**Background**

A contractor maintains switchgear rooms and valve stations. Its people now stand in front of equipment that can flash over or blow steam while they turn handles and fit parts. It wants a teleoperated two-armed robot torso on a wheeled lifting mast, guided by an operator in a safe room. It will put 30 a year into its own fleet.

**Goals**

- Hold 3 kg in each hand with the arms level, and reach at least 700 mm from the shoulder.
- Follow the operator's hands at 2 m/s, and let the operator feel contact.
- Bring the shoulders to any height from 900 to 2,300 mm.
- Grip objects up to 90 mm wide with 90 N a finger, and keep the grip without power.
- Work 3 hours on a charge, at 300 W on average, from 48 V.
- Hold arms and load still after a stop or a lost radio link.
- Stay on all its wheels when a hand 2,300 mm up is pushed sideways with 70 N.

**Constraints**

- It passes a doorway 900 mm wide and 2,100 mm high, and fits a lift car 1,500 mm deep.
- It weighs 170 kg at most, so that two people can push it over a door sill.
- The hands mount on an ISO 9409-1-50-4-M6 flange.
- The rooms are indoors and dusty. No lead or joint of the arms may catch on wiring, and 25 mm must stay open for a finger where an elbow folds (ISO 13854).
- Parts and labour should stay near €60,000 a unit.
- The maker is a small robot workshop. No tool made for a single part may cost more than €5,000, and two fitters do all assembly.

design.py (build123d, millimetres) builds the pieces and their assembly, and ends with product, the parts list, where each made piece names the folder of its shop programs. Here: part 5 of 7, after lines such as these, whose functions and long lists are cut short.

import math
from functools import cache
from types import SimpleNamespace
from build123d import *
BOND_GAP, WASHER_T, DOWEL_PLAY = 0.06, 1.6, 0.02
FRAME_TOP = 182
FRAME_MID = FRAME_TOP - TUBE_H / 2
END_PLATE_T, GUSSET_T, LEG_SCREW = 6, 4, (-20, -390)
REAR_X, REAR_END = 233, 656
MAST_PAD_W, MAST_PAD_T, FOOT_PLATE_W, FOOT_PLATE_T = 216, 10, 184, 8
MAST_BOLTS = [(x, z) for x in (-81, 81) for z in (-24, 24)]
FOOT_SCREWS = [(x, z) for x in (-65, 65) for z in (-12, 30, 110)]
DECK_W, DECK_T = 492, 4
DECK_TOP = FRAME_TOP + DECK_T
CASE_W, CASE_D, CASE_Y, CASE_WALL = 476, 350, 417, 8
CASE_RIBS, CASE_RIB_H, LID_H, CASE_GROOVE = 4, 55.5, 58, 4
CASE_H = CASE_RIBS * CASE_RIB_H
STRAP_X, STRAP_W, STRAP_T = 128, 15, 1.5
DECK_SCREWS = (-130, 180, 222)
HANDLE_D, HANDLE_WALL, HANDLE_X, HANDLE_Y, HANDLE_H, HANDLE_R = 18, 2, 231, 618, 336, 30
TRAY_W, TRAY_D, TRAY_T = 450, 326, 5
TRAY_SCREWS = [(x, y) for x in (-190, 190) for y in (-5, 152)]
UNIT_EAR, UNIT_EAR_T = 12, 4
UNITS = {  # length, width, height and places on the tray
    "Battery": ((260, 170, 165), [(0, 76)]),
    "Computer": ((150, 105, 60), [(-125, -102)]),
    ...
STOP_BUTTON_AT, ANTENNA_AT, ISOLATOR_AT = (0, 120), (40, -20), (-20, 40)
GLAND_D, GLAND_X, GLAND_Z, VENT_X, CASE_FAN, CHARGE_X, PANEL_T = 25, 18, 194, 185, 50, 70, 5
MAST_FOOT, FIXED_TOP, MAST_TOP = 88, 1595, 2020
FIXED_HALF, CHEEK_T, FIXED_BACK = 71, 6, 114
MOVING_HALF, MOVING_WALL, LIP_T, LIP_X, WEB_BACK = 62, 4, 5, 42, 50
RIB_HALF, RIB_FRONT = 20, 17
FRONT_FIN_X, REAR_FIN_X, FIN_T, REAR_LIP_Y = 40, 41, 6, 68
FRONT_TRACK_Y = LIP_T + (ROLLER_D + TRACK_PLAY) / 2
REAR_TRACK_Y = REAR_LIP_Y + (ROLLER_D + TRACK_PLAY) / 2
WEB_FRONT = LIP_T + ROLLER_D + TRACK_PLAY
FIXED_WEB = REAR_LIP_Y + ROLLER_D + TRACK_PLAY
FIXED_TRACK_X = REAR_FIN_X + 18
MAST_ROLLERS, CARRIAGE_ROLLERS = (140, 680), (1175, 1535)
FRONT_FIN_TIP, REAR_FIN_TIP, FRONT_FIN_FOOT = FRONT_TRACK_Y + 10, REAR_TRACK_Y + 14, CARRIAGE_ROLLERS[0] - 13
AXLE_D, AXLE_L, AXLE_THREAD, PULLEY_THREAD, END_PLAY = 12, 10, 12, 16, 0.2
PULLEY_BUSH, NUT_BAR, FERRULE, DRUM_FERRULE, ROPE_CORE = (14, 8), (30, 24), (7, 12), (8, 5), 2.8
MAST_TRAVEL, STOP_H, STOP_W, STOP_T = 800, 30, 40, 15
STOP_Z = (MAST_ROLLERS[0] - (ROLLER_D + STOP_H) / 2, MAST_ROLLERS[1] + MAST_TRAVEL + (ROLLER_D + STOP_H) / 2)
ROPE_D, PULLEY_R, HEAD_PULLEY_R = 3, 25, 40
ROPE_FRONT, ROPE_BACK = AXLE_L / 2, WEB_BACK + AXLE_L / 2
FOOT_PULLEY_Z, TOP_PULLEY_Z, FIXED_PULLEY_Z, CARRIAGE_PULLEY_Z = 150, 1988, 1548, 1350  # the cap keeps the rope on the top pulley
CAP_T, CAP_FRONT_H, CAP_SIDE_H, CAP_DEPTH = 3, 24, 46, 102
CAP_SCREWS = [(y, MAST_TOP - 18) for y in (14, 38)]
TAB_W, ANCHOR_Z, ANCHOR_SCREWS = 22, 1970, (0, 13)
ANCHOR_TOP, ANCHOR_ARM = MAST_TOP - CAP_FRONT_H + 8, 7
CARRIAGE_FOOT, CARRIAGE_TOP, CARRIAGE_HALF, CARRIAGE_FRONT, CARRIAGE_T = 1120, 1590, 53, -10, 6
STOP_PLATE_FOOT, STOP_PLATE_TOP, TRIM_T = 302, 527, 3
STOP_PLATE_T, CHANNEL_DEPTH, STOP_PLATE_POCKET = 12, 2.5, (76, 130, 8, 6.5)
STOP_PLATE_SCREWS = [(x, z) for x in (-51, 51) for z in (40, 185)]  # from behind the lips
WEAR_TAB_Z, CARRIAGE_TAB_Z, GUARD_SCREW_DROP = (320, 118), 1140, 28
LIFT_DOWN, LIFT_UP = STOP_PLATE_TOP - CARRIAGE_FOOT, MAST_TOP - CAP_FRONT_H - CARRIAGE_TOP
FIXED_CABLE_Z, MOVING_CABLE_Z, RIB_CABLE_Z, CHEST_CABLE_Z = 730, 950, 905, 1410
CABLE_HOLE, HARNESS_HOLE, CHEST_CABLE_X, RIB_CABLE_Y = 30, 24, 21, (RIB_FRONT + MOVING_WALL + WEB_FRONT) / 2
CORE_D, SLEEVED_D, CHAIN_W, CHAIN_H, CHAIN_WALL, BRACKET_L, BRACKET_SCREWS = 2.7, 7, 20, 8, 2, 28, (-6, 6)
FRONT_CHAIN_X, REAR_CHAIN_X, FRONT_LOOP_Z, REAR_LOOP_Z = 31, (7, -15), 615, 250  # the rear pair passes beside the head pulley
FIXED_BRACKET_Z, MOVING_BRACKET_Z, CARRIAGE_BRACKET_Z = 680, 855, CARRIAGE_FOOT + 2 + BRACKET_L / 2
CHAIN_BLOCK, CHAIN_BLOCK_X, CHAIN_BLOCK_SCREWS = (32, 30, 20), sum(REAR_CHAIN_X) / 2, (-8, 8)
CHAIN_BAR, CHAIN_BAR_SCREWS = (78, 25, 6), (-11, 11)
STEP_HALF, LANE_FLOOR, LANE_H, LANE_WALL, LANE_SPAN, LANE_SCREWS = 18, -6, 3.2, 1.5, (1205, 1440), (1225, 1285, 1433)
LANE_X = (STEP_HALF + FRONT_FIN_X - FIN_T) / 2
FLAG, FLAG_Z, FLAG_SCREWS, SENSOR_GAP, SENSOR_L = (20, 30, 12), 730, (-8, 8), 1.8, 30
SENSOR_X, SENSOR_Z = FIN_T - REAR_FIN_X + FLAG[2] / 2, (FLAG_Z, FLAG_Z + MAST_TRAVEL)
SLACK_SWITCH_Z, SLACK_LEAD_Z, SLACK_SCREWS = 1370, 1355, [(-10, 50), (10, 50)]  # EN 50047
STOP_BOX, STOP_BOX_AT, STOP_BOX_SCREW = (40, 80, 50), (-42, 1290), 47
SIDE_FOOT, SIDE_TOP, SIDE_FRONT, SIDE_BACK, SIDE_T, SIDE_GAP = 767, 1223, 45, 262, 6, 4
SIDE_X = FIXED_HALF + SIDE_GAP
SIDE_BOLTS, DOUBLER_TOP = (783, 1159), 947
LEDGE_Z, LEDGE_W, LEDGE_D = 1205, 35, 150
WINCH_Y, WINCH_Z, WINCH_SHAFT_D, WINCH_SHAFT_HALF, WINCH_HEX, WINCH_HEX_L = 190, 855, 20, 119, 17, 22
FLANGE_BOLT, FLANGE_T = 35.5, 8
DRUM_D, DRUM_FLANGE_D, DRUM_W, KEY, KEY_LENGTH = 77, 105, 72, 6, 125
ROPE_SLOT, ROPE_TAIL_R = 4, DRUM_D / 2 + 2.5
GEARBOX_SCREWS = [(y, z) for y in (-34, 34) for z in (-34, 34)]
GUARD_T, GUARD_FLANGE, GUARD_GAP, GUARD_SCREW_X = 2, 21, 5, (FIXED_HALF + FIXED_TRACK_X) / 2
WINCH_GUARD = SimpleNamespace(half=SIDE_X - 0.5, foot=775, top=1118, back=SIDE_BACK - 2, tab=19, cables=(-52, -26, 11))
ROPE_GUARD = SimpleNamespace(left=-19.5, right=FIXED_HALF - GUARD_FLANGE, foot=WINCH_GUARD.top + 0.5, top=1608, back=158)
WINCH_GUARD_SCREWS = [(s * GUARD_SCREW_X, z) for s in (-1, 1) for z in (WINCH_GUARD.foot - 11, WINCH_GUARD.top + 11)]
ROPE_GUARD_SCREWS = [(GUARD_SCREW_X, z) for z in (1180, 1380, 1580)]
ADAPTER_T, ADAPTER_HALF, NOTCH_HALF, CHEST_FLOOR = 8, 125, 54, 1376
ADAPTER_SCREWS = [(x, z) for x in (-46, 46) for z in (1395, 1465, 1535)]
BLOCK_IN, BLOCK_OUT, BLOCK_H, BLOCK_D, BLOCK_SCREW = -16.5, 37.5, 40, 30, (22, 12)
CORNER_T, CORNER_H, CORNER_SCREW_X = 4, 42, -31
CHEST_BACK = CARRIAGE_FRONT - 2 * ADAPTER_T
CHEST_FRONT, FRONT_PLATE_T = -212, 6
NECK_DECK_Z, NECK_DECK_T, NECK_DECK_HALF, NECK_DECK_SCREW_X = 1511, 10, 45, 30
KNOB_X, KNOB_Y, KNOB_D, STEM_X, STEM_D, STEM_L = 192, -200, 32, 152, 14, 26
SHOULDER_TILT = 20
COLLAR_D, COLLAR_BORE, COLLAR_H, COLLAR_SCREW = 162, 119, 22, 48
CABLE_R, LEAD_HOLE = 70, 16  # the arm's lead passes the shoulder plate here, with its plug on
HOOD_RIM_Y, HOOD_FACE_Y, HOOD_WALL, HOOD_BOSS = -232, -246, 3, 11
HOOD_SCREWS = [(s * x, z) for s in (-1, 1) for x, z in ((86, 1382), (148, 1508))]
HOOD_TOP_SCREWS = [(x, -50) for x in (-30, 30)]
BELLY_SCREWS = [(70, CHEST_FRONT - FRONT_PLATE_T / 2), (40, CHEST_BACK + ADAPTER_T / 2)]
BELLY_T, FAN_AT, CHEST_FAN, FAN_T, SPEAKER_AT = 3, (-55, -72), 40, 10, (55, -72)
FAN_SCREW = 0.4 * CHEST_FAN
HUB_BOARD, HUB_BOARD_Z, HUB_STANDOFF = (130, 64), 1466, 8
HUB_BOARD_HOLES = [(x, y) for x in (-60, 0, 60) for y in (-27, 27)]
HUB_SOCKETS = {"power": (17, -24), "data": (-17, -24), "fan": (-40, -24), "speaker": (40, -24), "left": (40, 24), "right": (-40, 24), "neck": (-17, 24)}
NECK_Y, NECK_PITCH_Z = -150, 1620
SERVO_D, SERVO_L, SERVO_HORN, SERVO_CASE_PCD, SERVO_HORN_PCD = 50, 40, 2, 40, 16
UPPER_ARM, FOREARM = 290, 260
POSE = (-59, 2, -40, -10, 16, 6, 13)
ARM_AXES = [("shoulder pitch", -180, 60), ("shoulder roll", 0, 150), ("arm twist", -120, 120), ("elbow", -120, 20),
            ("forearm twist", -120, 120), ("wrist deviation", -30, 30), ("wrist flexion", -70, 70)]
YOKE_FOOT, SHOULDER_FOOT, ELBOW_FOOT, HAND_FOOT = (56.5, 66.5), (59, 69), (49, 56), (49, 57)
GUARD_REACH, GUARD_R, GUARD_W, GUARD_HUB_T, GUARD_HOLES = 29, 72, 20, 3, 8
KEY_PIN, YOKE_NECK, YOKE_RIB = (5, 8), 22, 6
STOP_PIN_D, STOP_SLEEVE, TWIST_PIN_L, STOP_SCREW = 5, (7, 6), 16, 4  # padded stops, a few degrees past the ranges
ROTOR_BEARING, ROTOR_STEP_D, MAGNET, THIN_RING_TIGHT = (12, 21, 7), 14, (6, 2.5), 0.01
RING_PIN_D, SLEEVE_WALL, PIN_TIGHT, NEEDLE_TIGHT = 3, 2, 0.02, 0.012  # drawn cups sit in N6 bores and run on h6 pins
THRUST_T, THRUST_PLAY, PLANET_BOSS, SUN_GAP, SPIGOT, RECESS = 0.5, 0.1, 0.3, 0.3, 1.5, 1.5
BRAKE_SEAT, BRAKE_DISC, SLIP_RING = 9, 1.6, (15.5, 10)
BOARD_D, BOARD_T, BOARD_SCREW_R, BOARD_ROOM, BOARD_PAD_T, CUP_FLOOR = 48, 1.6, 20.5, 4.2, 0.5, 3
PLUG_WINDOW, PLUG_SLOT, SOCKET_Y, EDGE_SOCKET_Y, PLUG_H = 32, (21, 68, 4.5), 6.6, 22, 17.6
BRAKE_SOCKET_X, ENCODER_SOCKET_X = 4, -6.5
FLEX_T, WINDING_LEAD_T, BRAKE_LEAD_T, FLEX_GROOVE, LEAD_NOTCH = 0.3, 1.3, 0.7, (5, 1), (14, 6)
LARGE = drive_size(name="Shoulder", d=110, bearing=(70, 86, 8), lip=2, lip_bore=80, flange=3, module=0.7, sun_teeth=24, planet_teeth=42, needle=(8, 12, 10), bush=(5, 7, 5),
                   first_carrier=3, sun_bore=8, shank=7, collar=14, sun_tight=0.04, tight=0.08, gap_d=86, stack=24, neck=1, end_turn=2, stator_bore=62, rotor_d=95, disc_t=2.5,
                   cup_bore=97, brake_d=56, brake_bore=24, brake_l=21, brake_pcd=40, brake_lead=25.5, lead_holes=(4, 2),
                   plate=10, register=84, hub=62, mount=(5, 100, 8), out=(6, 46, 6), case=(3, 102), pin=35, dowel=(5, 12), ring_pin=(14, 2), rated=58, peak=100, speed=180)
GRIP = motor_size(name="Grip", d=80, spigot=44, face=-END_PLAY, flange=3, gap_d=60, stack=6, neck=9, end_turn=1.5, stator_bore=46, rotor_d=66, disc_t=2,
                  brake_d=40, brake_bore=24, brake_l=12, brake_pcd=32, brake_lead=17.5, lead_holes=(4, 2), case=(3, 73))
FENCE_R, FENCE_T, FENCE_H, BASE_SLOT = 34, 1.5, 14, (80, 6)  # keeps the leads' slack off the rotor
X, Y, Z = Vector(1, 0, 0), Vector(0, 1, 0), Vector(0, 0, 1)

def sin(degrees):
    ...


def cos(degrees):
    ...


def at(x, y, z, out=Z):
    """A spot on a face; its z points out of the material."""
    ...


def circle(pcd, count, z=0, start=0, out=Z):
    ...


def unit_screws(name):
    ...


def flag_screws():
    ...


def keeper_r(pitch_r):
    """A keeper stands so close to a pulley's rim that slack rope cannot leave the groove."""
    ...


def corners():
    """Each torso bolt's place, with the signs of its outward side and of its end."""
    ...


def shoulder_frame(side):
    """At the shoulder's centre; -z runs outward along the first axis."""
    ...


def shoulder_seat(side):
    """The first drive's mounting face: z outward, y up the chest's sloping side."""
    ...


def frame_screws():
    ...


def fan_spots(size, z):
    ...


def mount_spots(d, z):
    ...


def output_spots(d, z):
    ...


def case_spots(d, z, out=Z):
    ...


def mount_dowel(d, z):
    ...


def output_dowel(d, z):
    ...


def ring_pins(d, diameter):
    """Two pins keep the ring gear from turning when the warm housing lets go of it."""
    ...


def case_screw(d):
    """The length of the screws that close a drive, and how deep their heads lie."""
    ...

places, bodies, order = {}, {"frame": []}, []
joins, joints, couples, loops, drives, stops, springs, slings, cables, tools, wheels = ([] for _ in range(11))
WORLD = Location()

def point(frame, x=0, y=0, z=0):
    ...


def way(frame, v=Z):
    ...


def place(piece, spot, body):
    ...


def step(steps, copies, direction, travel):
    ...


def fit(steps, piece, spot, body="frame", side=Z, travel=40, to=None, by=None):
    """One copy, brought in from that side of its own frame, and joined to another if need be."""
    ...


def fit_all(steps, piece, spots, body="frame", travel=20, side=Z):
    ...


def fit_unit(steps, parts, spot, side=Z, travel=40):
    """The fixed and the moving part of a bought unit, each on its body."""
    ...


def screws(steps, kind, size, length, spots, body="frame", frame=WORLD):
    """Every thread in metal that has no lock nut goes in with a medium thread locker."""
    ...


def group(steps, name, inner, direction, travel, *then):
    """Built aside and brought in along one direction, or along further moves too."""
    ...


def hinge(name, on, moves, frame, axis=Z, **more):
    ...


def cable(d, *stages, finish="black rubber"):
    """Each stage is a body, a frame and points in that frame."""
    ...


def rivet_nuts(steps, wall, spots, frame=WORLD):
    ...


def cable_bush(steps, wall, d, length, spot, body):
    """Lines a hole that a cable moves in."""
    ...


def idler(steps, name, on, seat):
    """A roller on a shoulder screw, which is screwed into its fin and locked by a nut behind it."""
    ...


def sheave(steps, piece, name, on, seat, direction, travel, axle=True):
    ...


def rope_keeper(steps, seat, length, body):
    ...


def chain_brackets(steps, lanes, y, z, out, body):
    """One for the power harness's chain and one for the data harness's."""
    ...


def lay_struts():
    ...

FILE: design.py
def lay_mast():
    fixed = []
    cable_bush(fixed, fit(fixed, "Fixed section", WORLD), CABLE_HOLE, 5, at(0, FIXED_BACK, FIXED_CABLE_Z, Y), "frame")
    chain_brackets(fixed, REAR_CHAIN_X, FIXED_WEB, FIXED_BRACKET_Z, -Y, "frame")
    for z in SENSOR_Z:  # they face the flag, with the mast at home and fully out
        fit(fixed, "Mast limit switch", at(SENSOR_X, REAR_FIN_TIP + SENSOR_GAP, z, Y))
        fit_all(fixed, "Sensor nut", [at(SENSOR_X, FIXED_BACK, z, Y), at(SENSOR_X, FIXED_WEB, z, -Y)], travel=25)
    foot = at(0, FIXED_BACK + FOOT_PLATE_T, FRAME_MID, -Y)
    fit(fixed, "Mast foot plate", foot, side=-Z)
    screws(fixed, "Countersunk", 6, 20, [at(x, z, 0, -Z) for x, z in FOOT_SCREWS], frame=foot)
    group(order, "fixed section", fixed, -Y, 60)
    screws(order, "Button", 8, 16, [at(x, z, FOOT_PLATE_T) for x, z in MAST_BOLTS], frame=foot)
    lay_struts()

    def stop_blocks(z, side):
        blocks = [place("Mast stop", at(s * FIXED_TRACK_X, REAR_TRACK_Y, z, -X * s), "frame") for s in (1, -1)]
        step(order, blocks, side, 50)
        screws(order, "Countersunk", 10, 25, [at(s * FIXED_HALF, REAR_TRACK_Y, z, X * s) for s in (1, -1)])
        return blocks[0]

    low_stop, moving = stop_blocks(STOP_Z[0], -Z), []
    fit(moving, "Moving section", WORLD, "mast")
    fit(moving, "Foot nut bar", WORLD, "mast", -Z, 90)
    sheave(moving, "Rope pulley", "foot pulley", "mast", at(0, WEB_BACK, FOOT_PULLEY_Z, Y), Y, 40)
    rope_keeper(moving, at(0, WEB_BACK, FOOT_PULLEY_Z, Y), 25, "mast")
    rollers = [idler(moving, f"mast roller {k + 1}", "mast", at(s * REAR_FIN_X, REAR_TRACK_Y, z, X * s))
               for k, (s, z) in enumerate((s, z) for s in (1, -1) for z in MAST_ROLLERS)]
    fit(moving, "Switch flag", at(FIN_T - REAR_FIN_X, REAR_FIN_TIP - FLAG[0] / 2, FLAG_Z, X), "mast", travel=20)
    screws(moving, "Countersunk", 4, 16, flag_screws(), "mast")
    fit(moving, "Chain block", seat := at(CHAIN_BLOCK_X, WEB_BACK, MOVING_BRACKET_Z, Y), "mast")
    screws(moving, "Countersunk", 4, 25, [at(0, y, CHAIN_BLOCK[2]) for y in CHAIN_BLOCK_SCREWS], "mast", seat)
    chain_brackets(moving, REAR_CHAIN_X, WEB_BACK + CHAIN_BLOCK[2], MOVING_BRACKET_Z, Y, "mast")
    chain_brackets(moving, (FRONT_CHAIN_X, -FRONT_CHAIN_X), WEB_FRONT, MOVING_BRACKET_Z, -Y, "mast")
    cable_bush(moving, "Moving section-1", CABLE_HOLE, 5, at(0, WEB_FRONT, MOVING_CABLE_Z, Y) * Pos(0, 0, 5), "mast")
    for s in (1, -1):
        cable_bush(moving, "Moving section-1", HARNESS_HOLE, 4, at(s * RIB_HALF, RIB_CABLE_Y, RIB_CABLE_Z, X * s), "mast")
    plate = at(0, 0, STOP_PLATE_FOOT, -Y)
    stop_plate = fit(moving, "Stop plate", plate, "mast")
    behind_lips = [plate * at(x, z, -LIP_T, -Z) for x, z in STOP_PLATE_SCREWS]
    fit_all(moving, "Washer M4", behind_lips, "mast", WEB_BACK + 10)
    fit_all(moving, "Cap screw M4x12", [spot * Pos(0, 0, 0.8) for spot in behind_lips], "mast", WEB_BACK + 20)
    for y, z, length in zip((-STOP_PLATE_T, RIB_FRONT), WEAR_TAB_Z, (12, 16)):
        fit(moving, "Wear tab", at(0, y, z, -Y), "mast")
        screws(moving, "Button", 5, length, [at(0, y - TRIM_T, z, -Y)], "mast")
    group(order, "moving section", moving, Z, FIXED_TOP)
    high_stop, head, block = stop_blocks(STOP_Z[1], Z), Pos(RIB_HALF, ROPE_BACK + HEAD_PULLEY_R, FIXED_PULLEY_Z), []
    bar = fit(block, "Pulley block", head)
    fit(block, "Dowel 6x32", head * at(-20, 0, keeper_r(HEAD_PULLEY_R) + 3, X), to=bar, by="press")
    sheave(block, "Head pulley", "head pulley", "frame", head * at(0, 0, 0, X), X, 40)
    group(order, "head pulley", block, Z, 110)
    screws(order, "Cap", 8, 20, [at(RIB_HALF - 10, FIXED_BACK, FIXED_PULLEY_Z + k * 18, Y) for k in (-1, 1)])

    sled = []
    carriage = fit(sled, "Carriage", WORLD, "carriage")
    for k, (s, z) in enumerate((s, z) for s in (1, -1) for z in CARRIAGE_ROLLERS):
        idler(sled, f"carriage roller {k + 1}", "carriage", at(s * FRONT_FIN_X, FRONT_TRACK_Y, z, X * s))
    fit(sled, "Chain bar", seat := at(0, 0, CARRIAGE_BRACKET_Z, Y), "carriage")
    screws(sled, "Countersunk", 3, 12, [at(x, 0, CHAIN_BAR[2]) for x in CHAIN_BAR_SCREWS], "carriage", seat)
    chain_brackets(sled, (FRONT_CHAIN_X, -FRONT_CHAIN_X), CHAIN_BAR[2], CARRIAGE_BRACKET_Z, Y, "carriage")
    for s in (1, -1):
        cable_bush(sled, carriage, HARNESS_HOLE, 4, at(s * CHEST_CABLE_X, CARRIAGE_FRONT, CHEST_CABLE_Z, -Y), "carriage")
    fit(sled, "Lane cover", WORLD, "carriage", Y, 50)
    screws(sled, "Cap", 3, 8, [at(0, 2, z, Y) for z in LANE_SCREWS], "carriage")
    face, hub = at(0, CARRIAGE_FRONT, CARRIAGE_PULLEY_Z, -Y), at(0, 0, CARRIAGE_PULLEY_Z, Y)
    fit(sled, "Pulley plate", face, "carriage")
    screws(sled, "Button", 5, 12, [at(0, -GUARD_SCREW_DROP, TRIM_T)], "carriage", face)
    fit(sled, "Washer M10", face * Pos(0, 0, TRIM_T), "carriage")
    screws(sled, "Cap", 10, 30, [at(0, 0, TRIM_T + 2)], "carriage", face)
    fit(sled, "Pulley sleeve", hub, "carriage")
    sheave(sled, "Rope pulley", "carriage pulley", "carriage", hub, Y, 40, axle=False)
    fit(sled, "Thin nut M10", hub * Pos(0, 0, AXLE_L), "carriage")
    rope_keeper(sled, hub, 16, "carriage")
    fit(sled, "Carriage tab", at(0, CARRIAGE_FRONT, CARRIAGE_TAB_Z, -Y), "carriage")
    screws(sled, "Button", 5, 12, [at(0, CARRIAGE_FRONT - TRIM_T, CARRIAGE_TAB_Z, -Y)], "carriage")
    group(order, "carriage", sled, Z, MAST_TOP - CARRIAGE_FOOT + 20)

    fit(order, "Top nut bar", WORLD, "mast", travel=70)
    sheave(order, "Rope pulley", "top pulley", "mast", at(-RIB_HALF, ROPE_FRONT + PULLEY_R, TOP_PULLEY_Z, -X), Z, 110)
    anchor = at(0, RIB_FRONT, ANCHOR_Z, -Y)
    fit(order, "Rope anchor", anchor, "mast")
    screws(order, "Cap", 5, 35, [at(0, k, RIB_FRONT - 5.5) for k in ANCHOR_SCREWS], "mast", anchor)
    fit(order, "Rope ferrule", Pos(PULLEY_R, ROPE_FRONT, ANCHOR_TOP), "mast", travel=20)
    cap = fit(order, "Mast cap", Pos(0, 0, MAST_TOP), "mast", travel=60)
    screws(order, "Countersunk", 4, 8, [at(s * (MOVING_HALF + CAP_T), y, z, X * s) for s in (1, -1) for y, z in CAP_SCREWS], "mast")
    switch, box = Pos(0, FIXED_BACK, SLACK_SWITCH_Z), at(STOP_BOX_AT[0], FIXED_BACK, STOP_BOX_AT[1], Y)
    fit(order, "Slack rope switch", switch, side=Y)
    screws(order, "Cap", 4, 35, [at(x, 30, z, Y) for x, z in SLACK_SCREWS], frame=switch)
    fit(order, "Stop button box", box)
    screws(order, "Button", 4, 8, [at(0, k * STOP_BOX_SCREW, TRIM_T) for k in (-1, 1)], frame=box)
    fit(order, "Emergency stop button", box * Pos(0, 0, STOP_BOX[2]), travel=50)
    # The winch's worm and brake hold the moving section through the rope
    joints.append({"name": "mast", "type": "slide", "on": "frame", "moves": "mast", "at": [0, REAR_TRACK_Y, MAST_ROLLERS[1]], "axis": [0, 0, 1], "range": [0, MAST_TRAVEL],
                   "after": {"lift": LIFT_UP}, "holds_by": ["Winch gearmotor-1", "Winch output-1"]})
    joints.append({"name": "lift", "type": "slide", "on": "mast", "moves": "carriage", "at": [0, FRONT_TRACK_Y, CARRIAGE_PULLEY_Z], "axis": [0, 0, 1], "range": [LIFT_DOWN, LIFT_UP]})
    stops.extend([{"joint": "mast", "at": 0, "between": [rollers[0], low_stop]}, {"joint": "mast", "at": MAST_TRAVEL, "between": [rollers[1], high_stop]},
                  {"joint": "lift", "at": LIFT_DOWN, "between": [carriage, stop_plate]}, {"joint": "lift", "at": LIFT_UP, "between": [carriage, cap]}])


def lay_winch():
    axis = at(0, WINCH_Y, WINCH_Z, X)
    for s in (1, -1):
        side, outer = [], SIDE_X + SIDE_T
        plate = fit(side, "Side plate", axis * Pos(0, 0, SIDE_X if s > 0 else -outer))
        shelf = Pos(s * outer, SIDE_FRONT + 5 + LEDGE_D / 2, LEDGE_Z) * Rot(0, 0, 90 - 90 * s)
        ledge = fit(side, "Ledge", shelf, side=X, to=plate, by="weld")
        fit(side, "Ledge gusset", shelf * at(0, GUSSET_T / 2 - s * (LEDGE_D / 2 - 8), 0, -Y), side=X, to=ledge, by="weld")
        fit_all(order, "Spacer washer", [at(s * FIXED_HALF, REAR_TRACK_Y, z, X * s) for z in SIDE_BOLTS])
        group(order, f"side plate {s:+}", side, X * s, 40)
        fit(order, "Doubler", axis * Pos(0, 0, outer if s > 0 else -outer - TRIM_T), side=Z * s)
        fit(order, "Washer M8", bolt := at(s * (outer + TRIM_T), REAR_TRACK_Y, SIDE_BOLTS[0], X * s))
        screws(order, "Button", 8, 25, [bolt * Pos(0, 0, WASHER_T)])
        screws(order, "Cap", 8, 20, [at(s * outer, REAR_TRACK_Y, SIDE_BOLTS[1], X * s)])
    outer = SIDE_X + SIDE_T + TRIM_T
    motor = fit_unit(order, [("Winch gearmotor", "frame"), ("Winch output", "winch")], axis, X, 140)
    screws(order, "Button", 6, 20, [at(y, z, -outer, -Z) for y, z in GEARBOX_SCREWS], frame=axis)
    drum, keyed_shaft = fit(order, "Winch drum", axis, "winch", X, 140), []
    shaft = fit(keyed_shaft, "Winch shaft", axis, "winch")
    fit(keyed_shaft, "Winch key", axis, "winch", Y, to=shaft, by="press")
    group(order, "winch shaft", keyed_shaft, X, 2 * WINCH_SHAFT_HALF)
    for s in (1, -1):
        seat = at(s * outer, WINCH_Y, WINCH_Z, X * s)
        fit(order, "Spacer ring", seat * Pos(0, 0, SIDE_X - 1 - outer), "winch", travel=50)
        flange = fit(aside := [], "Bearing flange", seat)
        races = fit_unit(aside, [("Winch bearing outer ring", "frame"), ("Winch bearing inner ring", "winch")], seat, -Z, 12)
        joins.extend([[races[0], flange, "press"], [races[1], shaft, "press"]])
        group(order, f"winch bearing {s:+}", aside, X * s, 40)
        screws(order, "Button", 5, 16, [at(0, k * FLANGE_BOLT, FLANGE_T) for k in (-1, 1)], frame=seat)
    ferrule = fit(order, "Drum ferrule", axis * Pos(0, -ROPE_TAIL_R, -DRUM_FERRULE[1]), "winch", -Y, 20)  # behind four turns that never unwind
    coil = place("Rope coil", axis * Pos(0, 0, 5), "winch")
    order.append({"put": [coil], "in_place": "wound"})
    joins.extend([[coil, drum, "linked"], [ferrule, coil, "crimp"]])
    for guard, spots in (("Winch guard", WINCH_GUARD_SCREWS), ("Rope guard", ROPE_GUARD_SCREWS)):
        fit(order, guard, WORLD, side=Y, travel=160)
        screws(order, "Button", 4, 10, [at(x, FIXED_BACK + GUARD_T, z, Y) for x, z in spots])
    hinge("winch", "frame", "winch", axis)
    # The carriage hangs in two falls and rises first. The moving section hangs in one, and follows once the carriage meets the cap.
    # The gearmotor's 35 N m give 875 N in the rope, of which each bushed pulley passes on 96%.
    couples.append({"follows": "winch", "drive": "lift", "ratio": round(720 / math.pi / (DRUM_D + ROPE_D), 3), "cable": True})
    drives.append({"joint": "lift", "by": motor, "rated": 1500, "peak": 1800, "speed": 150, "brake": True})
    r, big, mid = PULLEY_R, HEAD_PULLEY_R, ROPE_BACK + HEAD_PULLEY_R
    arc = range(0, 181, 45)
    leaves = WINCH_Y - (DRUM_D + ROPE_D) / 2
    under = [(-r * cos(a), ROPE_FRONT, CARRIAGE_PULLEY_Z - r * sin(a)) for a in arc]
    cable(ROPE_D, ("carriage", WORLD, *under[2:]), ("mast", WORLD, (r, ROPE_FRONT, ANCHOR_TOP + FERRULE[1])), finish="blackened steel")
    cable(ROPE_D, ("winch", WORLD, (r, leaves, WINCH_Z)), ("frame", WORLD, (r, leaves, WINCH_Z + DRUM_D), *[(r, mid + big * cos(a), FIXED_PULLEY_Z + big * sin(a)) for a in arc]),
          ("mast", WORLD, *[(r * cos(a), ROPE_BACK, FOOT_PULLEY_Z - r * sin(a)) for a in arc], *[(-r, ROPE_FRONT + r + r * cos(a), TOP_PULLEY_Z + r * sin(a)) for a in arc]),
          ("carriage", WORLD, *under[:3]), finish="blackened steel")


def lay_case():
    deck, yellow = Pos(0, CASE_Y, FRAME_TOP), []
    plate = fit(yellow, "Deck", deck)
    fit(yellow, "Handle rail", Pos(0, HANDLE_Y, DECK_TOP), to=plate, by="weld")
    rivet_nuts(yellow, plate, [at(x, y, DECK_T) for x, y in TRAY_SCREWS], deck)
    group(order, "deck", yellow, Z, 40)
    screws(order, "Countersunk", 6, 16, [at(s * REAR_X, y, DECK_T) for s in (1, -1) for y in DECK_SCREWS], frame=deck)
    floor = Pos(0, CASE_Y, DECK_TOP)
    case = fit(aside := [], "Case", floor)
    fit_all(aside, "Cable gland", [floor * at(s * GLAND_X, -CASE_D / 2, GLAND_Z, -Y) for s in (-3, -1, 1, 3)])
    group(order, "case", aside, Z, 70)
    tray = floor * Pos(0, 0, CASE_WALL + TRAY_T)
    fit(order, "Tray", floor * Pos(0, 0, CASE_WALL), travel=CASE_H)
    screws(order, "Button", 6, 25, [at(x, y, 0) for x, y in TRAY_SCREWS], frame=tray)
    terminal = {}
    for name, ((_, _, height), spots) in UNITS.items():
        fit_all(order, name, [tray * Pos(x, y) for x, y in spots], travel=CASE_H)
        terminal |= {(name, k): (x, CASE_Y + y, tray.position.Z + height + 8) for k, (x, y) in enumerate(spots)}
    screws(order, "Button", 4, 8, [at(x + u, y + v, UNIT_EAR_T) for name, (_, spots) in UNITS.items() for x, y in spots for u, v in unit_screws(name)], frame=tray)
    vent, inlet = (floor * at(x, CASE_D / 2, GLAND_Z, Y) for x in (-VENT_X, CHARGE_X))
    fit(order, "Case fan", vent * Pos(0, 0, -CASE_WALL - FAN_T), side=-Z, travel=20)
    screws(order, "Button", 3, 16, fan_spots(CASE_FAN, 0), frame=vent)
    fit(order, "Charging socket", inlet)
    fit(order, "Panel nut M22", inlet * at(0, 0, -CASE_WALL, -Z), travel=20)
    terminal |= {("Case fan", 0): point(vent, 0, 0, -CASE_WALL - FAN_T), ("Charging socket", 0): point(inlet, 0, 0, -25)}
    top, on_lid = floor * Pos(0, 0, CASE_H), []
    lid = fit(on_lid, "Case lid", top, to=case, by="rests")
    for name, spot, deep in (("Emergency stop button", STOP_BUTTON_AT, 40), ("Isolator", ISOLATOR_AT, 35), ("Antenna", ANTENNA_AT, 14)):
        fit(on_lid, name, top * Pos(*spot, LID_H), travel=50)
        fit(on_lid, "Panel nut M16" if name == "Antenna" else "Panel nut M22", top * at(*spot, LID_H - PANEL_T, -Z), travel=deep)
        terminal[name, 0] = tuple(point(top, *spot, LID_H - deep))
    group(order, "case lid", on_lid, Z, 80)
    for s in (1, -1):
        strap = place("Lashing strap", Pos(s * STRAP_X, CASE_Y, FRAME_TOP), "frame")
        order.append({"put": [strap], "in_place": "tied"})
        joins.append([strap, lid, "tie"])

    loom = DECK_TOP + GLAND_Z + 14

    def rise(name, k=0, aside=0):
        x, y, z = terminal[name, k]
        return [(x + aside, y, z), (x + aside, y, loom + math.copysign(14, z - loom))]

    def wire(d, a, b, finish="black rubber"):
        cable(d, ("frame", WORLD, *a, ((a[0][0] + b[0][0]) / 2, (a[0][1] + b[0][1]) / 2, loom), *b[::-1]), finish=finish)

    for a, b in ((rise("Battery", 0, 50), rise("Main fuse", 0, 8)), (rise("Main fuse", 0, -8), rise("Isolator", 0, 5)), (rise("Isolator", 0, -5), rise("Contactor", 0, -9)),
                 (rise("Contactor", 0, 9), rise("Contactor", 1, -9))):
        wire(5, a, b, "red rubber")
    wire(5, rise("Battery", 0, -50), rise("Brake chopper", 0, -9))
    for a, b in ((rise("Contactor", 1, 9), rise("Brake chopper")), (rise("Brake chopper", 0, 9), rise("Fuse block", 0, 11)), (rise("Fuse block", 0, 6), rise("Winch driver", 0, 10)),
                 (rise("Contactor", 0, -3), rise("Fuse block", 0, -11)), (rise("Fuse block", 0, -6), rise("Converter 24 V", 0, -12)), (rise("Safety relay", 0, -18), rise("Computer", 0, 25)),
                 (rise("Converter 24 V"), rise("Converter 12 V")), (rise("Battery", 0, -35), rise("Converter 12 V", 0, 12)),
                 (rise("Converter 24 V", 0, 12), rise("Safety relay", 0, 24)), (rise("Emergency stop button"), rise("Safety relay", 0, 12)),
                 (rise("Safety relay"), rise("Contactor", 0, 3)), (rise("Safety relay", 0, -12), rise("Contactor", 1)), (rise("Safety relay", 0, -24), rise("Radio", 0, 20)),
                 (rise("Converter 12 V", 0, -12), rise("Computer", 0, 35)), (rise("Computer", 0, 15), rise("Winch driver")), (rise("Computer", 0, -20), rise("Ethernet switch", 0, -20)),
                 (rise("Ethernet switch", 0, 20), rise("Radio", 0, -20)), (rise("Radio"), rise("Antenna"))):
        wire(4, a, b)
    ahead = lambda name: [terminal[name, 0], tuple(Vector(terminal[name, 0]) - Y * 20)]
    for a, b in ((rise("Converter 12 V", 0, -7), rise("Ethernet switch")), (rise("Converter 12 V", 0, -16), rise("Radio", 0, 10)),
                 (rise("Converter 12 V", 0, 6), ahead("Case fan")), (rise("Battery", 0, 20), ahead("Charging socket"))):
        wire(3, a, b)
    wall, z = CASE_Y - CASE_D / 2, DECK_TOP + GLAND_Z
    out = lambda x: [(x, wall + 30, z), (x, wall, z), (x, wall - 35, z)]
    (x, box), y, flat = STOP_BOX_AT, FIXED_BACK + 14, FIXED_BACK + 5.5
    notch = lambda x, level: [(x, flat, level + k) for k in (-22, 0, 22)]
    cable(9, ("frame", WORLD, *rise("Winch driver", 0, -10), (0, wall + 75, loom), *out(-3 * GLAND_X), (-52, wall - 80, z + 50), (-48, y, z + 220), (x - 4, flat + 2, FIXED_CABLE_Z - 30),
              *notch(x - 4, WINCH_GUARD.foot), (x - 6, y, WINCH_Z + 60), (x - 4, WINCH_Y - 40, WINCH_Z + 170), (x, WINCH_Y + 1, WINCH_Z + 200)))
    # The mast's stop button and switches share a cable of 12 x 0.5 mm2 from the button's box.
    cable(9, ("frame", WORLD, *rise("Safety relay", 0, 18), (70, wall + 75, loom), *out(3 * GLAND_X), (48, y + 22, z + 80), (20, y + 20, FIXED_CABLE_Z - 150),
              (x + 6, y + 8, FIXED_CABLE_Z - 60), (x + 1, y + 2, FIXED_CABLE_Z), *notch(x + 6, WINCH_GUARD.foot), (x + 6, flat, WINCH_Z), (x + 2, flat, WINCH_GUARD.top - 80),
              *notch(x + 2, WINCH_GUARD.top), (x + 2, y, box - 80), (x + 2, y, box - 40), (x + 2, y, box - 11)))
    tail = REAR_FIN_TIP + SENSOR_GAP + SENSOR_L + 7
    home, top = ([(SENSOR_X, tail, level), (SENSOR_X, tail + 8, level + k * 5), (SENSOR_X, tail + 4, level + k * 18)] for level, k in zip(SENSOR_Z, (1, -1)))
    home += [(SENSOR_X, flat + 4, WINCH_GUARD.foot - 14), *notch(SENSOR_X, WINCH_GUARD.foot)[1:], (SENSOR_X, y - 2, WINCH_Z), (x, y, WINCH_GUARD.top - 80), *notch(x - 5, WINCH_GUARD.top)]
    slack = [(0, y, SLACK_SWITCH_Z), (-4, y - 3, SLACK_SWITCH_Z - 11), (ROPE_GUARD.left + 1, FIXED_BACK + 2.5, SLACK_LEAD_Z), (x + 8, y - 4, SLACK_LEAD_Z - 4)]
    for start, k, aside in ((home, -1, -5), (top, 1, -2), (slack, 1, 2)):
        cable(3, ("frame", WORLD, *start, (x + aside, y, box + k * 48), (x + aside, y, box + k * 30), (x + aside, y, box + k * 11)))
    for s, source in ((1, rise("Fuse block")), (-1, rise("Computer"))):
        mast_harness(s, [*source, (s * 30, wall + 70, loom), *out(s * GLAND_X), (s * 8, FIXED_BACK + 22, z + 70)])


def mast_harness(s, from_case):
    """Power (1) or data (-1), in highly flexible single cores and pairs. They lie side by side in a chain behind the moving section, in another
    below the carriage and under the lane cover, and in braided sleeves between. They are tied to the comb of each chain bracket."""
    rear, lane, exit_x, half = REAR_CHAIN_X[s < 0], s * FRONT_CHAIN_X, s * CHEST_CABLE_X, BRACKET_L / 2
    fixed, behind, web, foot = FIXED_WEB - CHAIN_H / 2, WEB_BACK + CHAIN_BLOCK[2] + CHAIN_H / 2, WEB_FRONT - CHAIN_H / 2, CHAIN_BAR[2] + CHAIN_H / 2

    def chain(x, level, start, end):
        """A hanging loop between two brackets, each (body, y, z). The chain is drawn as its two side bands"""
        middle, r = (start[1] + end[1]) / 2, (start[1] - end[1]) / 2
        turn = [(start[1], level + 60), *[(middle + r * cos(t), level - r * sin(t)) for t in range(0, 181, 45)], (end[1], level + 60)]
        run = lambda x: [(start[0], WORLD, *[(x, start[1], start[2] - half - k) for k in (0, 15)]), ("mast", WORLD, *[(x, *p) for p in turn]),
                         (end[0], WORLD, *[(x, end[1], end[2] - half - k) for k in (15, 0)])]
        for k in (-1, 1):
            cable(CHAIN_H, *run(x + k * (CHAIN_W - CHAIN_H) / 2), finish="black plastic")
        return run(x)

    low = ("frame", WORLD, *from_case, (s * 6, FIXED_BACK + 22, FIXED_CABLE_Z - 60), (s * 6, FIXED_BACK + 20, FIXED_CABLE_Z - 14), (s * 6, FIXED_BACK + 6, FIXED_CABLE_Z),
           (s * 7, fixed + 1, FIXED_CABLE_Z - 10), (rear, fixed, FIXED_BRACKET_Z + half + 10), (rear, fixed, FIXED_BRACKET_Z + half))
    across = ("mast", WORLD, (rear, behind, MOVING_BRACKET_Z + half), (s * 6, behind, MOVING_CABLE_Z - 22), (s * 6, WEB_BACK + 3, MOVING_CABLE_Z),
              (s * 7, RIB_CABLE_Y, MOVING_CABLE_Z - 22), (s * (RIB_HALF - 2), RIB_CABLE_Y + 4, RIB_CABLE_Z), (lane - s * 3, web, RIB_CABLE_Z - 14), (lane, web, MOVING_BRACKET_Z + half))
    lying = LANE_FLOOR + LANE_H / 2
    covered = ("carriage", WORLD, (lane, foot, CARRIAGE_BRACKET_Z + half - 4), (s * LANE_X, foot - 4, FRONT_FIN_FOOT + 4), (s * LANE_X, lying + 1, LANE_SPAN[0] - 16),
               *[(s * LANE_X, lying, z) for z in (LANE_SPAN[0], LANE_SPAN[0] + 20, CHEST_CABLE_Z - 30, CHEST_CABLE_Z - 10)], (s * (LANE_X - 2), LANE_FLOOR - 1, CHEST_CABLE_Z - 2))
    socket_x, socket_z = HUB_SOCKETS["power"]
    high = ("carriage", WORLD, (exit_x, CARRIAGE_FRONT - 4, CHEST_CABLE_Z), (exit_x, CHEST_BACK, CHEST_CABLE_Z), (exit_x, CHEST_BACK - 32, CHEST_CABLE_Z + 12),
            (s * socket_x, CHEST_BACK - HUB_STANDOFF - 9, HUB_BOARD_Z + socket_z))
    for sleeve in (low, across, high):
        cable(SLEEVED_D, sleeve, finish="black fabric")
    cable(CORE_D, low, *chain(rear, REAR_LOOP_Z, ("frame", fixed, FIXED_BRACKET_Z), ("mast", behind, MOVING_BRACKET_Z)), across,
          *chain(lane, FRONT_LOOP_Z, ("mast", web, MOVING_BRACKET_Z), ("carriage", foot, CARRIAGE_BRACKET_Z)), covered, high)

def motor(d, frame, body, spinning, sun_angle=0):
    """Stator plate with its bearing, stator, brake and rotor. Returns the steps, the motor's two parts and the sun, if it has one."""
    steps, turning, sun, brake_seat = [], [], None, frame * Pos(0, 0, d.brake_z)
    plate = fit(steps, f"{d.name} stator plate", frame, body)
    outer, inner = fit_unit(steps, [("Rotor bearing outer ring", body), ("Rotor bearing inner ring", spinning)], frame * Pos(0, 0, -ROTOR_BEARING[2]), travel=12)
    coils = fit(steps, f"{d.name} stator", frame * Pos(0, 0, d.core), body, -Z, 35, plate, "glue")
    hub = seat = fit(turning, f"{d.name} rotor hub", frame, spinning)
    if d is not GRIP:
        seat = fit(turning, f"{d.name} tolerance ring", brake_seat * Pos(0, 0, -BRAKE_DISC), spinning, travel=50, to=hub, by="press")
    fit(turning, f"{d.name} brake hub", brake_seat, spinning, travel=50, to=seat, by="press")
    coil = fit(steps, f"{d.name} brake", brake_seat, body, -Z, 35)
    if d.brake_pcd:
        screws(steps, "Countersunk", 3, 16, circle(d.brake_pcd, 3, d.face, 60), body, frame)
    else:
        joins.append([coil, plate, "glue"])
    magnets = fit(turning, f"{d.name} rotor", frame * Pos(0, 0, d.disc - d.disc_t + 0.8), spinning, travel=50, to=hub, by="glue")
    fit(turning, "Encoder magnet", frame * Pos(0, 0, d.disc - d.disc_t + 0.5 - MAGNET[1]), spinning, -Z, 6, hub, "glue")
    group(steps, spinning, turning, way(frame, -Z), 50)
    joins.extend([[outer, plate, "press"], [inner, hub, "press"]])
    if d is not GRIP:  # the sun is pressed in with the rotor hub's back on the anvil
        fit(steps, f"{d.name} thrust washer", frame, body, travel=10)
        sun = fit(steps, f"{d.name} sun gear", frame * Rot(0, 0, sun_angle), spinning, travel=22, to=hub, by="press")
    return steps, [coils, magnets], sun


def brake_lead(d):
    """From the coil through the stator plate's hub, where it is potted in silicone."""
    r, level = d.brake_lead, (d.rim + d.core) / 2
    return [(0, -r, min(-BRAKE_SEAT, level - 2)), (0, -r - 0.5, level - 0.7), (0, -r - 2, level), (0, -d.stator_bore / 2 - 1.5, level + 0.3)]


def round_the_cup(d, side, x, t, top, socket=None):
    """A flat lead's way down the outside of the cup, where it is taped, and over its back to the plug at the board's edge."""
    r, back, end = math.sqrt(d.d ** 2 / 4 - x ** 2) + t / 2 + 0.1, d.floor - CUP_FLOOR - t / 2 - 0.1, PLUG_SLOT[1] / 2
    down = [(r, top), (r, top - 3), (r, d.board + 4)]
    over = [(r, back + 3.5), (r - 1, back + 1), (r - 3.5, back), (r - 6, back), (end - 1, back)] if r > end else [(r, d.board + 0.5), (r - 1, d.board - 2), (r - 4, d.board - 2.8)]
    return [*[(x, side * y, z) for y, z in down + over], (x if socket is None else socket, side * EDGE_SOCKET_Y, d.board - 1)]


def drive_leads(d, case, body):
    """Windings, brake with thermistor, and output encoder; each ends in a keyed plug that goes in once the drive is closed."""
    seat, top, r = case * Pos(0, 0, d.motor_z), d.rim - 1, d.d / 2
    notch = lambda side, x: [(x, side * (d.cup_bore / 2 - 1), top), (x, side * (r - 3.5), top), (x, side * (r - 0.7), top - 1.3)]
    cable(WINDING_LEAD_T, (body, seat, (0, d.gap_d / 2 - 1.5, top), *notch(1, 0), *round_the_cup(d, 1, 0, WINDING_LEAD_T, top - 4.5)), finish="orange plastic")
    over = [(x, -y, d.rim - d.neck / 2) for x, y in ((0, d.stator_bore / 2 + 2.5), (0, d.stator_bore / 2 + 4), (BRAKE_SOCKET_X / 2, d.gap_d / 2 - 1))]
    cable(BRAKE_LEAD_T, (body, seat, *brake_lead(d), *over, *notch(-1, BRAKE_SOCKET_X), *round_the_cup(d, -1, BRAKE_SOCKET_X, BRAKE_LEAD_T, top - 4.5)), finish="orange plastic")
    cable(FLEX_T, (body, case, (0, 1 - d.register / 2, -0.1), *[(0, y - r, -0.4) for y in (3, 1)]),
          (body, seat, *round_the_cup(d, -1, 0, FLEX_T, -1.6 - d.motor_z, ENCODER_SOCKET_X)), finish="orange plastic")


def grip_leads(seat, body):
    """Windings and brake. They are plugged in with the gripper lifted off its base, and their slack then lies outside the fence."""
    level, r = (GRIP.rim + GRIP.core) / 2, FENCE_R + 6.5
    for s, t, x, coil in ((1, WINDING_LEAD_T, 0, [(0, GRIP.gap_d / 2 - 3, GRIP.core + GRIP.end_turn)]), (-1, BRAKE_LEAD_T, BRAKE_SOCKET_X, brake_lead(GRIP))):
        slack = [(s * r * cos(a), s * r * sin(a), level - drop) for a, drop in ((142, 2), (154, 6), (154, 13), (135, 17), (115, 18), (100, 19))]
        cable(t, (body, seat, *coil, (0, s * (r - 9), level), (0, s * (r - 4), level)),
              (body, seat * Rot(0, 0, -45), *slack, (x, s * (FENCE_R + 1), GRIP.board - 2), (x, s * EDGE_SOCKET_Y, GRIP.board - 2)), finish="orange plastic")


def driver_board(steps, floor, body, seat):
    joins.extend([pad, seat, "glue"] for pad in fit_all(steps, "Board thermal pad", [floor, floor * Rot(0, 0, 180)], body, 45))
    fit(steps, "Driver board", floor * Pos(0, 0, BOARD_PAD_T), body, travel=45)
    screws(steps, "Cap", 2.5, 5, circle(2 * BOARD_SCREW_R, 2, BOARD_PAD_T + BOARD_T), body, floor)


def key_pin(steps, spigot, spot, body):
    """It ends just under the outside of the tube that it keys."""
    fit(steps, "Dowel {}x{}".format(*KEY_PIN), spot * Pos(0, 0, -KEY_PIN[1] - 0.1), body, travel=12, to=spigot, by="press")


def stop_pins(steps, link, spots, length, sunk, body):
    """Dowels with polyurethane sleeves; the spots lie on the link's face."""
    for spot in spots:
        pin = fit(steps, f"Dowel {STOP_PIN_D}x{length}", spot * Pos(0, 0, -sunk), body, travel=15, to=link, by="press")
        fit(steps, "Stop buffer", spot, body, travel=15, to=pin, by="glue")


def planets(steps, d, gear, bearing, name, carrier, on, angle, spin):
    """A stage's three planets with their bearings, in mesh on a carrier that stands at this angle. Returns each one's body and gear."""
    gears = {}
    for n in range(3):
        body, pressed = f"{name} {n + 1}", []
        spot = carrier * Rot(0, 0, 120 * n) * Pos(d.orbit, 0) * Rot(0, 0, (180 - angle * d.ring_teeth) / d.planet_teeth)
        gears[body] = fit(pressed, gear, spot, body)
        fit(pressed, bearing, spot, body, travel=15, to=gears[body], by="press")
        group(steps, body, pressed, way(carrier, -Z), 25)
        hinge(body, on, body, spot, spin)
    return gears


def joint_drive(steps, d, hand, k, case, output, case_body, output_body, axis, twist=False):
    """Builds the drive of arm axis k, screws it into its link, and states its joint. A twist drive's housing turns with the outer link.
    Its press fits go together with retaining compound, and its gears are greased for life."""
    label, low, high = ARM_AXES[k]
    name, unit, carrier_steps, cup_steps = f"{hand} {label}", [], [], []
    angle = (case.inverse() * output).orientation.Z
    housing = fit(unit, f"{d.name} gear housing", case, case_body)
    _, inner = fit_unit(unit, [(f"{d.name} bearing outer ring", case_body), (f"{d.name} bearing inner ring", output_body)], case * Pos(0, 0, d.bearing_z), -Z, 30)
    carrier = fit(carrier_steps, f"{d.name} planet carrier", output, output_body)
    top, clocking = d.link_z + RECESS, "Dowel {}x{}".format(*d.dowel)
    pins = fit_all(carrier_steps, f"{d.name} planet pin", [output * p for p in circle(2 * d.orbit, 3, top - d.pin)], output_body, 40)
    pins.append(fit(carrier_steps, clocking, output * output_dowel(d, top - d.dowel[1] / 2), output_body, travel=10))
    fit(carrier_steps, f"{d.name} carrier washer", output * Pos(0, 0, d.carrier_z - THRUST_T), output_body, -Z, 15)
    group(unit, name + " carrier", carrier_steps, way(case, -Z), 55)
    annulus = fit(unit, f"{d.name} ring gear", case * Pos(0, 0, d.ring_z), case_body, -Z, 30, housing, "press")
    length, inside = d.ring_pin
    keys = fit_all(unit, f"Dowel {RING_PIN_D}x{length}", [case * p for p in ring_pins(d, d.bearing[1] - 2 * inside)], case_body)
    keys.append(fit(unit, clocking, case * mount_dowel(d, -d.dowel[1] / 2), case_body, travel=10))
    joins.extend([[inner, carrier, "press"], *[[pin, carrier, "press"] for pin in pins], *[[key, housing, "press"] for key in keys]])
    on, moves = (output_body, case_body) if twist else (case_body, output_body)
    hinge(name, on, moves, axis, range=[low - POSE[k], high - POSE[k]])
    spin = Z * round(Vector(way(axis)).dot(Vector(way(case)))) * (-1 if twist else 1)
    slow = planets(unit, d, f"{d.name} planet gear", f"{d.name} needle bearing", name + " planet", output * Pos(0, 0, d.planet_z), output_body, angle, spin)
    middle, floating, splined = name + " first carrier", case * Rot(0, 0, d.stage * angle), []
    disc = fit(splined, f"{d.name} first carrier", floating * Pos(0, 0, d.first_carrier_z), middle)
    pins = fit_all(splined, f"First planet pin {d.bush[0]}", [floating * p for p in circle(2 * d.orbit, 3, d.first_carrier_z - d.bush[2])], middle, 10, -Z)
    joins.extend([pin, disc, "press"] for pin in pins)
    pinion = fit(splined, f"{d.name} output sun", floating * Pos(0, 0, d.first_carrier_z), middle, travel=10, to=disc, by="glue")
    group(unit, middle, splined, way(case, -Z), 25)
    hinge(middle, case_body, middle, floating * Pos(0, 0, d.planet_z), spin)
    fast = planets(unit, d, f"{d.name} first planet", f"First planet bush {d.bush[0]}", name + " first planet", floating * Pos(0, 0, d.first_planet_z), middle, d.stage * angle, spin)
    couples.append({"follows": middle, "drive": name, "ratio": d.stage, "between": [pinion, slow[name + " planet 1"]], "planet": True})
    seat = case * Pos(0, 0, d.motor_z)
    motor_steps, pair, sun = motor(d, seat, case_body, name + " rotor", d.stage ** 2 * angle)
    group(unit, name + " motor", motor_steps, way(case, -Z), 20)  # the rotor is turned to and fro until the sun drops into mesh
    driver_board(cup_steps, seat * Pos(0, 0, d.floor), case_body, fit(cup_steps, f"{d.name} motor cup", seat, case_body))
    group(unit, name + " cup", cup_steps, way(case, -Z), 40)
    length, sunk = case_screw(d)
    screws(unit, "Cap", d.case[0], length, case_spots(d, -sunk), case_body, case)
    sleeve = fit(unit, f"{d.name} clamp sleeve", output, output_body, travel=20)
    reader, scale_ring = fit_unit(unit, [(f"{d.name} encoder reader", case_body), (f"{d.name} encoder scale", output_body)], case, travel=20)
    joins.extend([[reader, housing, "glue"], [scale_ring, sleeve, "glue"]])
    drive_leads(d, case, case_body)
    group(steps, name + " drive", unit, way(case, -Z), 160 if twist else 30)
    screws(steps, "Cap", d.mount[0], {3: 10, 4: 12, 5: 16}[d.mount[0]], mount_spots(d, d.plate - d.mount[0]), case_body, case)
    hinge(name + " rotor", case_body, name + " rotor", seat, spin)
    couples.append({"follows": name + " rotor", "drive": middle, "ratio": d.stage, "between": [sun, fast[name + " first planet 1"]], "planet": True})
    couples.extend({"follows": body, "drive": stage, "ratio": -d.ring_teeth / d.planet_teeth, "between": [gear, middle_gear], "planet": True}
                   for stage, gears, middle_gear in ((name, slow, pinion), (middle, fast, sun)) for body, gear in gears.items())
    drives.append({"joint": name, "by": pair, "rated": d.rated, "peak": d.peak, "speed": d.speed, "brake": True})


def output_screws(steps, d, output, body, grip):
    screws(steps, "Cap", d.out[0], {3: 10, 5: 12, 6: 16}[d.out[0]], output_spots(d, d.link_z + grip), body, output)


def plug(d, y, out=0):
    """In a drive's frame: the back of a plug in one of the two bus sockets on its board, or a point further out."""
    return 0, y, d.motor_z + d.board - PLUG_H - out


def twist_loop(s, tube, turns):
    """The lead's slack round a twist joint, as (angle, z) on the circle of the pinch guard's holes, through one of which it goes on."""
    r = (tube.d / 2 + GUARD_HUB_T + GUARD_R - 2) / 2
    return [(s * r * cos(a), r * sin(a), level) for a, level in turns]


def arm_frames(s):
    """The frames of the seven links, as the arm stands."""
    q = POSE
    yoke = shoulder_frame(s) * Rot(0, 0, -s * q[0])
    shoulder = yoke * Rot(0, s * (90 - SHOULDER_TILT - q[1]), 0)
    upper = shoulder * Rot(0, 0, s * q[2])
    elbow = upper * Pos(0, 0, -UPPER_ARM) * Rot(q[3], 0, 0)
    fore = elbow * Rot(0, 0, s * q[4]) * Pos(0, 0, -FOREARM)
    gimbal = fore * Rot(0, s * q[5], 0)
    return yoke, shoulder, upper, elbow, fore, gimbal, gimbal * Rot(q[6], 0, 0)


def first_output(s):
    return arm_frames(s)[0] * Pos(0, 0, YOKE_FOOT[1] + LARGE.link_z) * Rot(180, 0, 0)


def lay_chest():
    y = CARRIAGE_FRONT - ADAPTER_T
    fit(order, "Adapter plate", WORLD, "carriage", -Y)
    screws(order, "Countersunk", 6, 16, [at(x, y, z, -Y) for x, z in ADAPTER_SCREWS], "carriage")
    for x, z, s, k in corners():
        spot = Plane((x, CARRIAGE_FRONT + BLOCK_D / 2, z), x_dir=X * s, z_dir=-Z * k).location
        block = fit(order, "Corner block", spot, "carriage", X, 70)
        screws(order, "Countersunk", 6, 20, [at(x + s * BLOCK_SCREW[0], y, z - k * BLOCK_SCREW[1], -Y)], "carriage")
        if k < 0:
            fit(order, "Rubber buffer", spot * at(0, 0, -BLOCK_H / 2, -Z), "carriage")
        else:
            fit(order, "Rubber pad", spot * Pos(BLOCK_OUT - 8, 0, -BLOCK_H / 2), "carriage", -Z, to=block, by="glue")
    chest, neck = [], []
    back = fit(chest, "Chest back plate", WORLD, "carriage")
    for s in (1, -1):
        cable_bush(chest, back, HARNESS_HOLE, 4, at(s * CHEST_CABLE_X, CHEST_BACK, CHEST_CABLE_Z, -Y), "carriage")
    board = at(0, CHEST_BACK - HUB_STANDOFF, HUB_BOARD_Z, -Y)
    fit_all(chest, "Board spacer", [board * Pos(x, y, -HUB_STANDOFF) for x, y in HUB_BOARD_HOLES], "carriage")
    fit(chest, "Distribution board", board, "carriage")
    screws(chest, "Cap", 3, 16, [at(x, y, BOARD_T) for x, y in HUB_BOARD_HOLES], "carriage", board)
    for s, hand in ((1, "left"), (-1, "right")):
        side, seat = [], shoulder_seat(s)
        plate = fit(side, f"{hand.title()} shoulder plate", seat, "carriage")
        fit(side, "Split cable bush 16x10", seat * Pos(s * CABLE_R, 0), "carriage", travel=15, to=plate, by="glue")
        joint_drive(side, LARGE, hand, 0, seat, first_output(s), "carriage", hand + " yoke", shoulder_frame(s) * at(0, 0, 0, -Z * s))
        fit(side, "Shoulder collar", seat * Pos(0, 0, LARGE.plate), "carriage")
        screws(side, "Button", 3, 10, [at(u * COLLAR_SCREW, v * COLLAR_SCREW, LARGE.plate + 3) for u in (-1, 1) for v in (-1, 1)], "carriage", seat)
        group(chest, hand + " shoulder", side, -Y, 40)
    deck = Pos(0, NECK_Y, NECK_DECK_Z)
    cable_bush(neck, fit(neck, "Neck deck", deck, "carriage"), 24, 10, deck * at(0, 40, NECK_DECK_T / 2), "carriage")
    servo = fit_unit(neck, [("Neck servo", "carriage"), ("Neck servo output", "neck")], deck * Pos(0, 0, NECK_DECK_T / 2))
    screws(neck, "Cap", 3, 16, circle(SERVO_CASE_PCD, 4, -NECK_DECK_T / 2, 45, -Z), "carriage", deck)
    group(chest, "neck deck", neck, -Y, 40)
    hinge("neck yaw", "carriage", "neck", deck * Pos(0, 0, NECK_DECK_T / 2 + SERVO_L), range=[-80, 80])
    drives.append({"joint": "neck yaw", "by": servo, "rated": 2, "peak": 5, "speed": 180, "brake": False})
    screws(chest, "Countersunk", 5, 16, [at(x, CHEST_BACK + ADAPTER_T, z, Y) for x, z in frame_screws()], "carriage")
    fit(chest, "Chest front plate", WORLD, "carriage", -Y)
    screws(chest, "Countersunk", 5, 16, [at(x, CHEST_FRONT - FRONT_PLATE_T, z, -Y) for x, z in frame_screws()], "carriage")
    floor, belly = Pos(0, 0, CHEST_FLOOR), []
    cover = fit(belly, "Belly cover", floor, "carriage")
    fit(belly, "Fan", floor * Pos(*FAN_AT), "carriage")
    screws(belly, "Button", 3, 10, [at(FAN_AT[0] + k * FAN_SCREW, FAN_AT[1] + k * FAN_SCREW, -BELLY_T, -Z) for k in (-1, 1)], "carriage", floor)
    fit(belly, "Speaker", floor * Pos(*SPEAKER_AT), "carriage", to=cover, by="glue")
    group(chest, "belly", belly, -Z, 40)
    screws(chest, "Cap", 3, 10, [at(s * x, y, -BELLY_T, -Z) for s in (-1, 1) for x, y in BELLY_SCREWS], "carriage", floor)
    cover = fit(chest, "Chest cover", WORLD, "carriage", travel=200)
    screws(chest, "Cap", 3, 16, [at(x, CHEST_FRONT - FRONT_PLATE_T - HOOD_BOSS, z, -Y) for x, z in HOOD_SCREWS], "carriage")
    screws(chest, "Cap", 3, 16, [at(x, y, NECK_DECK_Z + NECK_DECK_T / 2 + 10) for x, y in HOOD_TOP_SCREWS], "carriage")
    fit(chest, "Chest inset", WORLD, "carriage", -Y, to=cover, by="glue")
    for s in (1, -1):
        stem = at(s * STEM_X, KNOB_Y, NECK_DECK_Z, X * s)
        fit(chest, "Knob stem", stem, "carriage")
        fit(chest, "Ball knob", stem * Pos(0, 0, STEM_L), "carriage", travel=50)
    group(order, "chest", chest, -Y, 40)
    for x, z, s, _ in corners():
        bolt = at(x, CHEST_BACK - CORNER_T, z, -Y)
        fit(order, "Corner bracket", Pos(x, CHEST_BACK, z) * Rot(0, 90 - 90 * s, 0), "carriage", X, 90)
        screws(order, "Button", 6, 10, [Pos(s * CORNER_SCREW_X, 0)], "carriage", bolt)
        fit(order, "Washer M12", bolt, "carriage")
        screws(order, "Cap", 12, 40, [Pos(0, 0, 2.5)], "carriage", bolt)
        screws(order, "Cap", 10, 20, [at(x + s * (BLOCK_OUT + CORNER_T), CARRIAGE_FRONT + BLOCK_D / 2, z, X * s)], "carriage")
    for x, (u, v) in ((HUB_SOCKETS["fan"][0], FAN_AT), (HUB_SOCKETS["speaker"][0], SPEAKER_AT)):
        cable(2, ("carriage", board, (x, -24, 9), (x, -30, 24)), ("carriage", floor, (u, v + 10, 30), (u, v + 6, 10)))
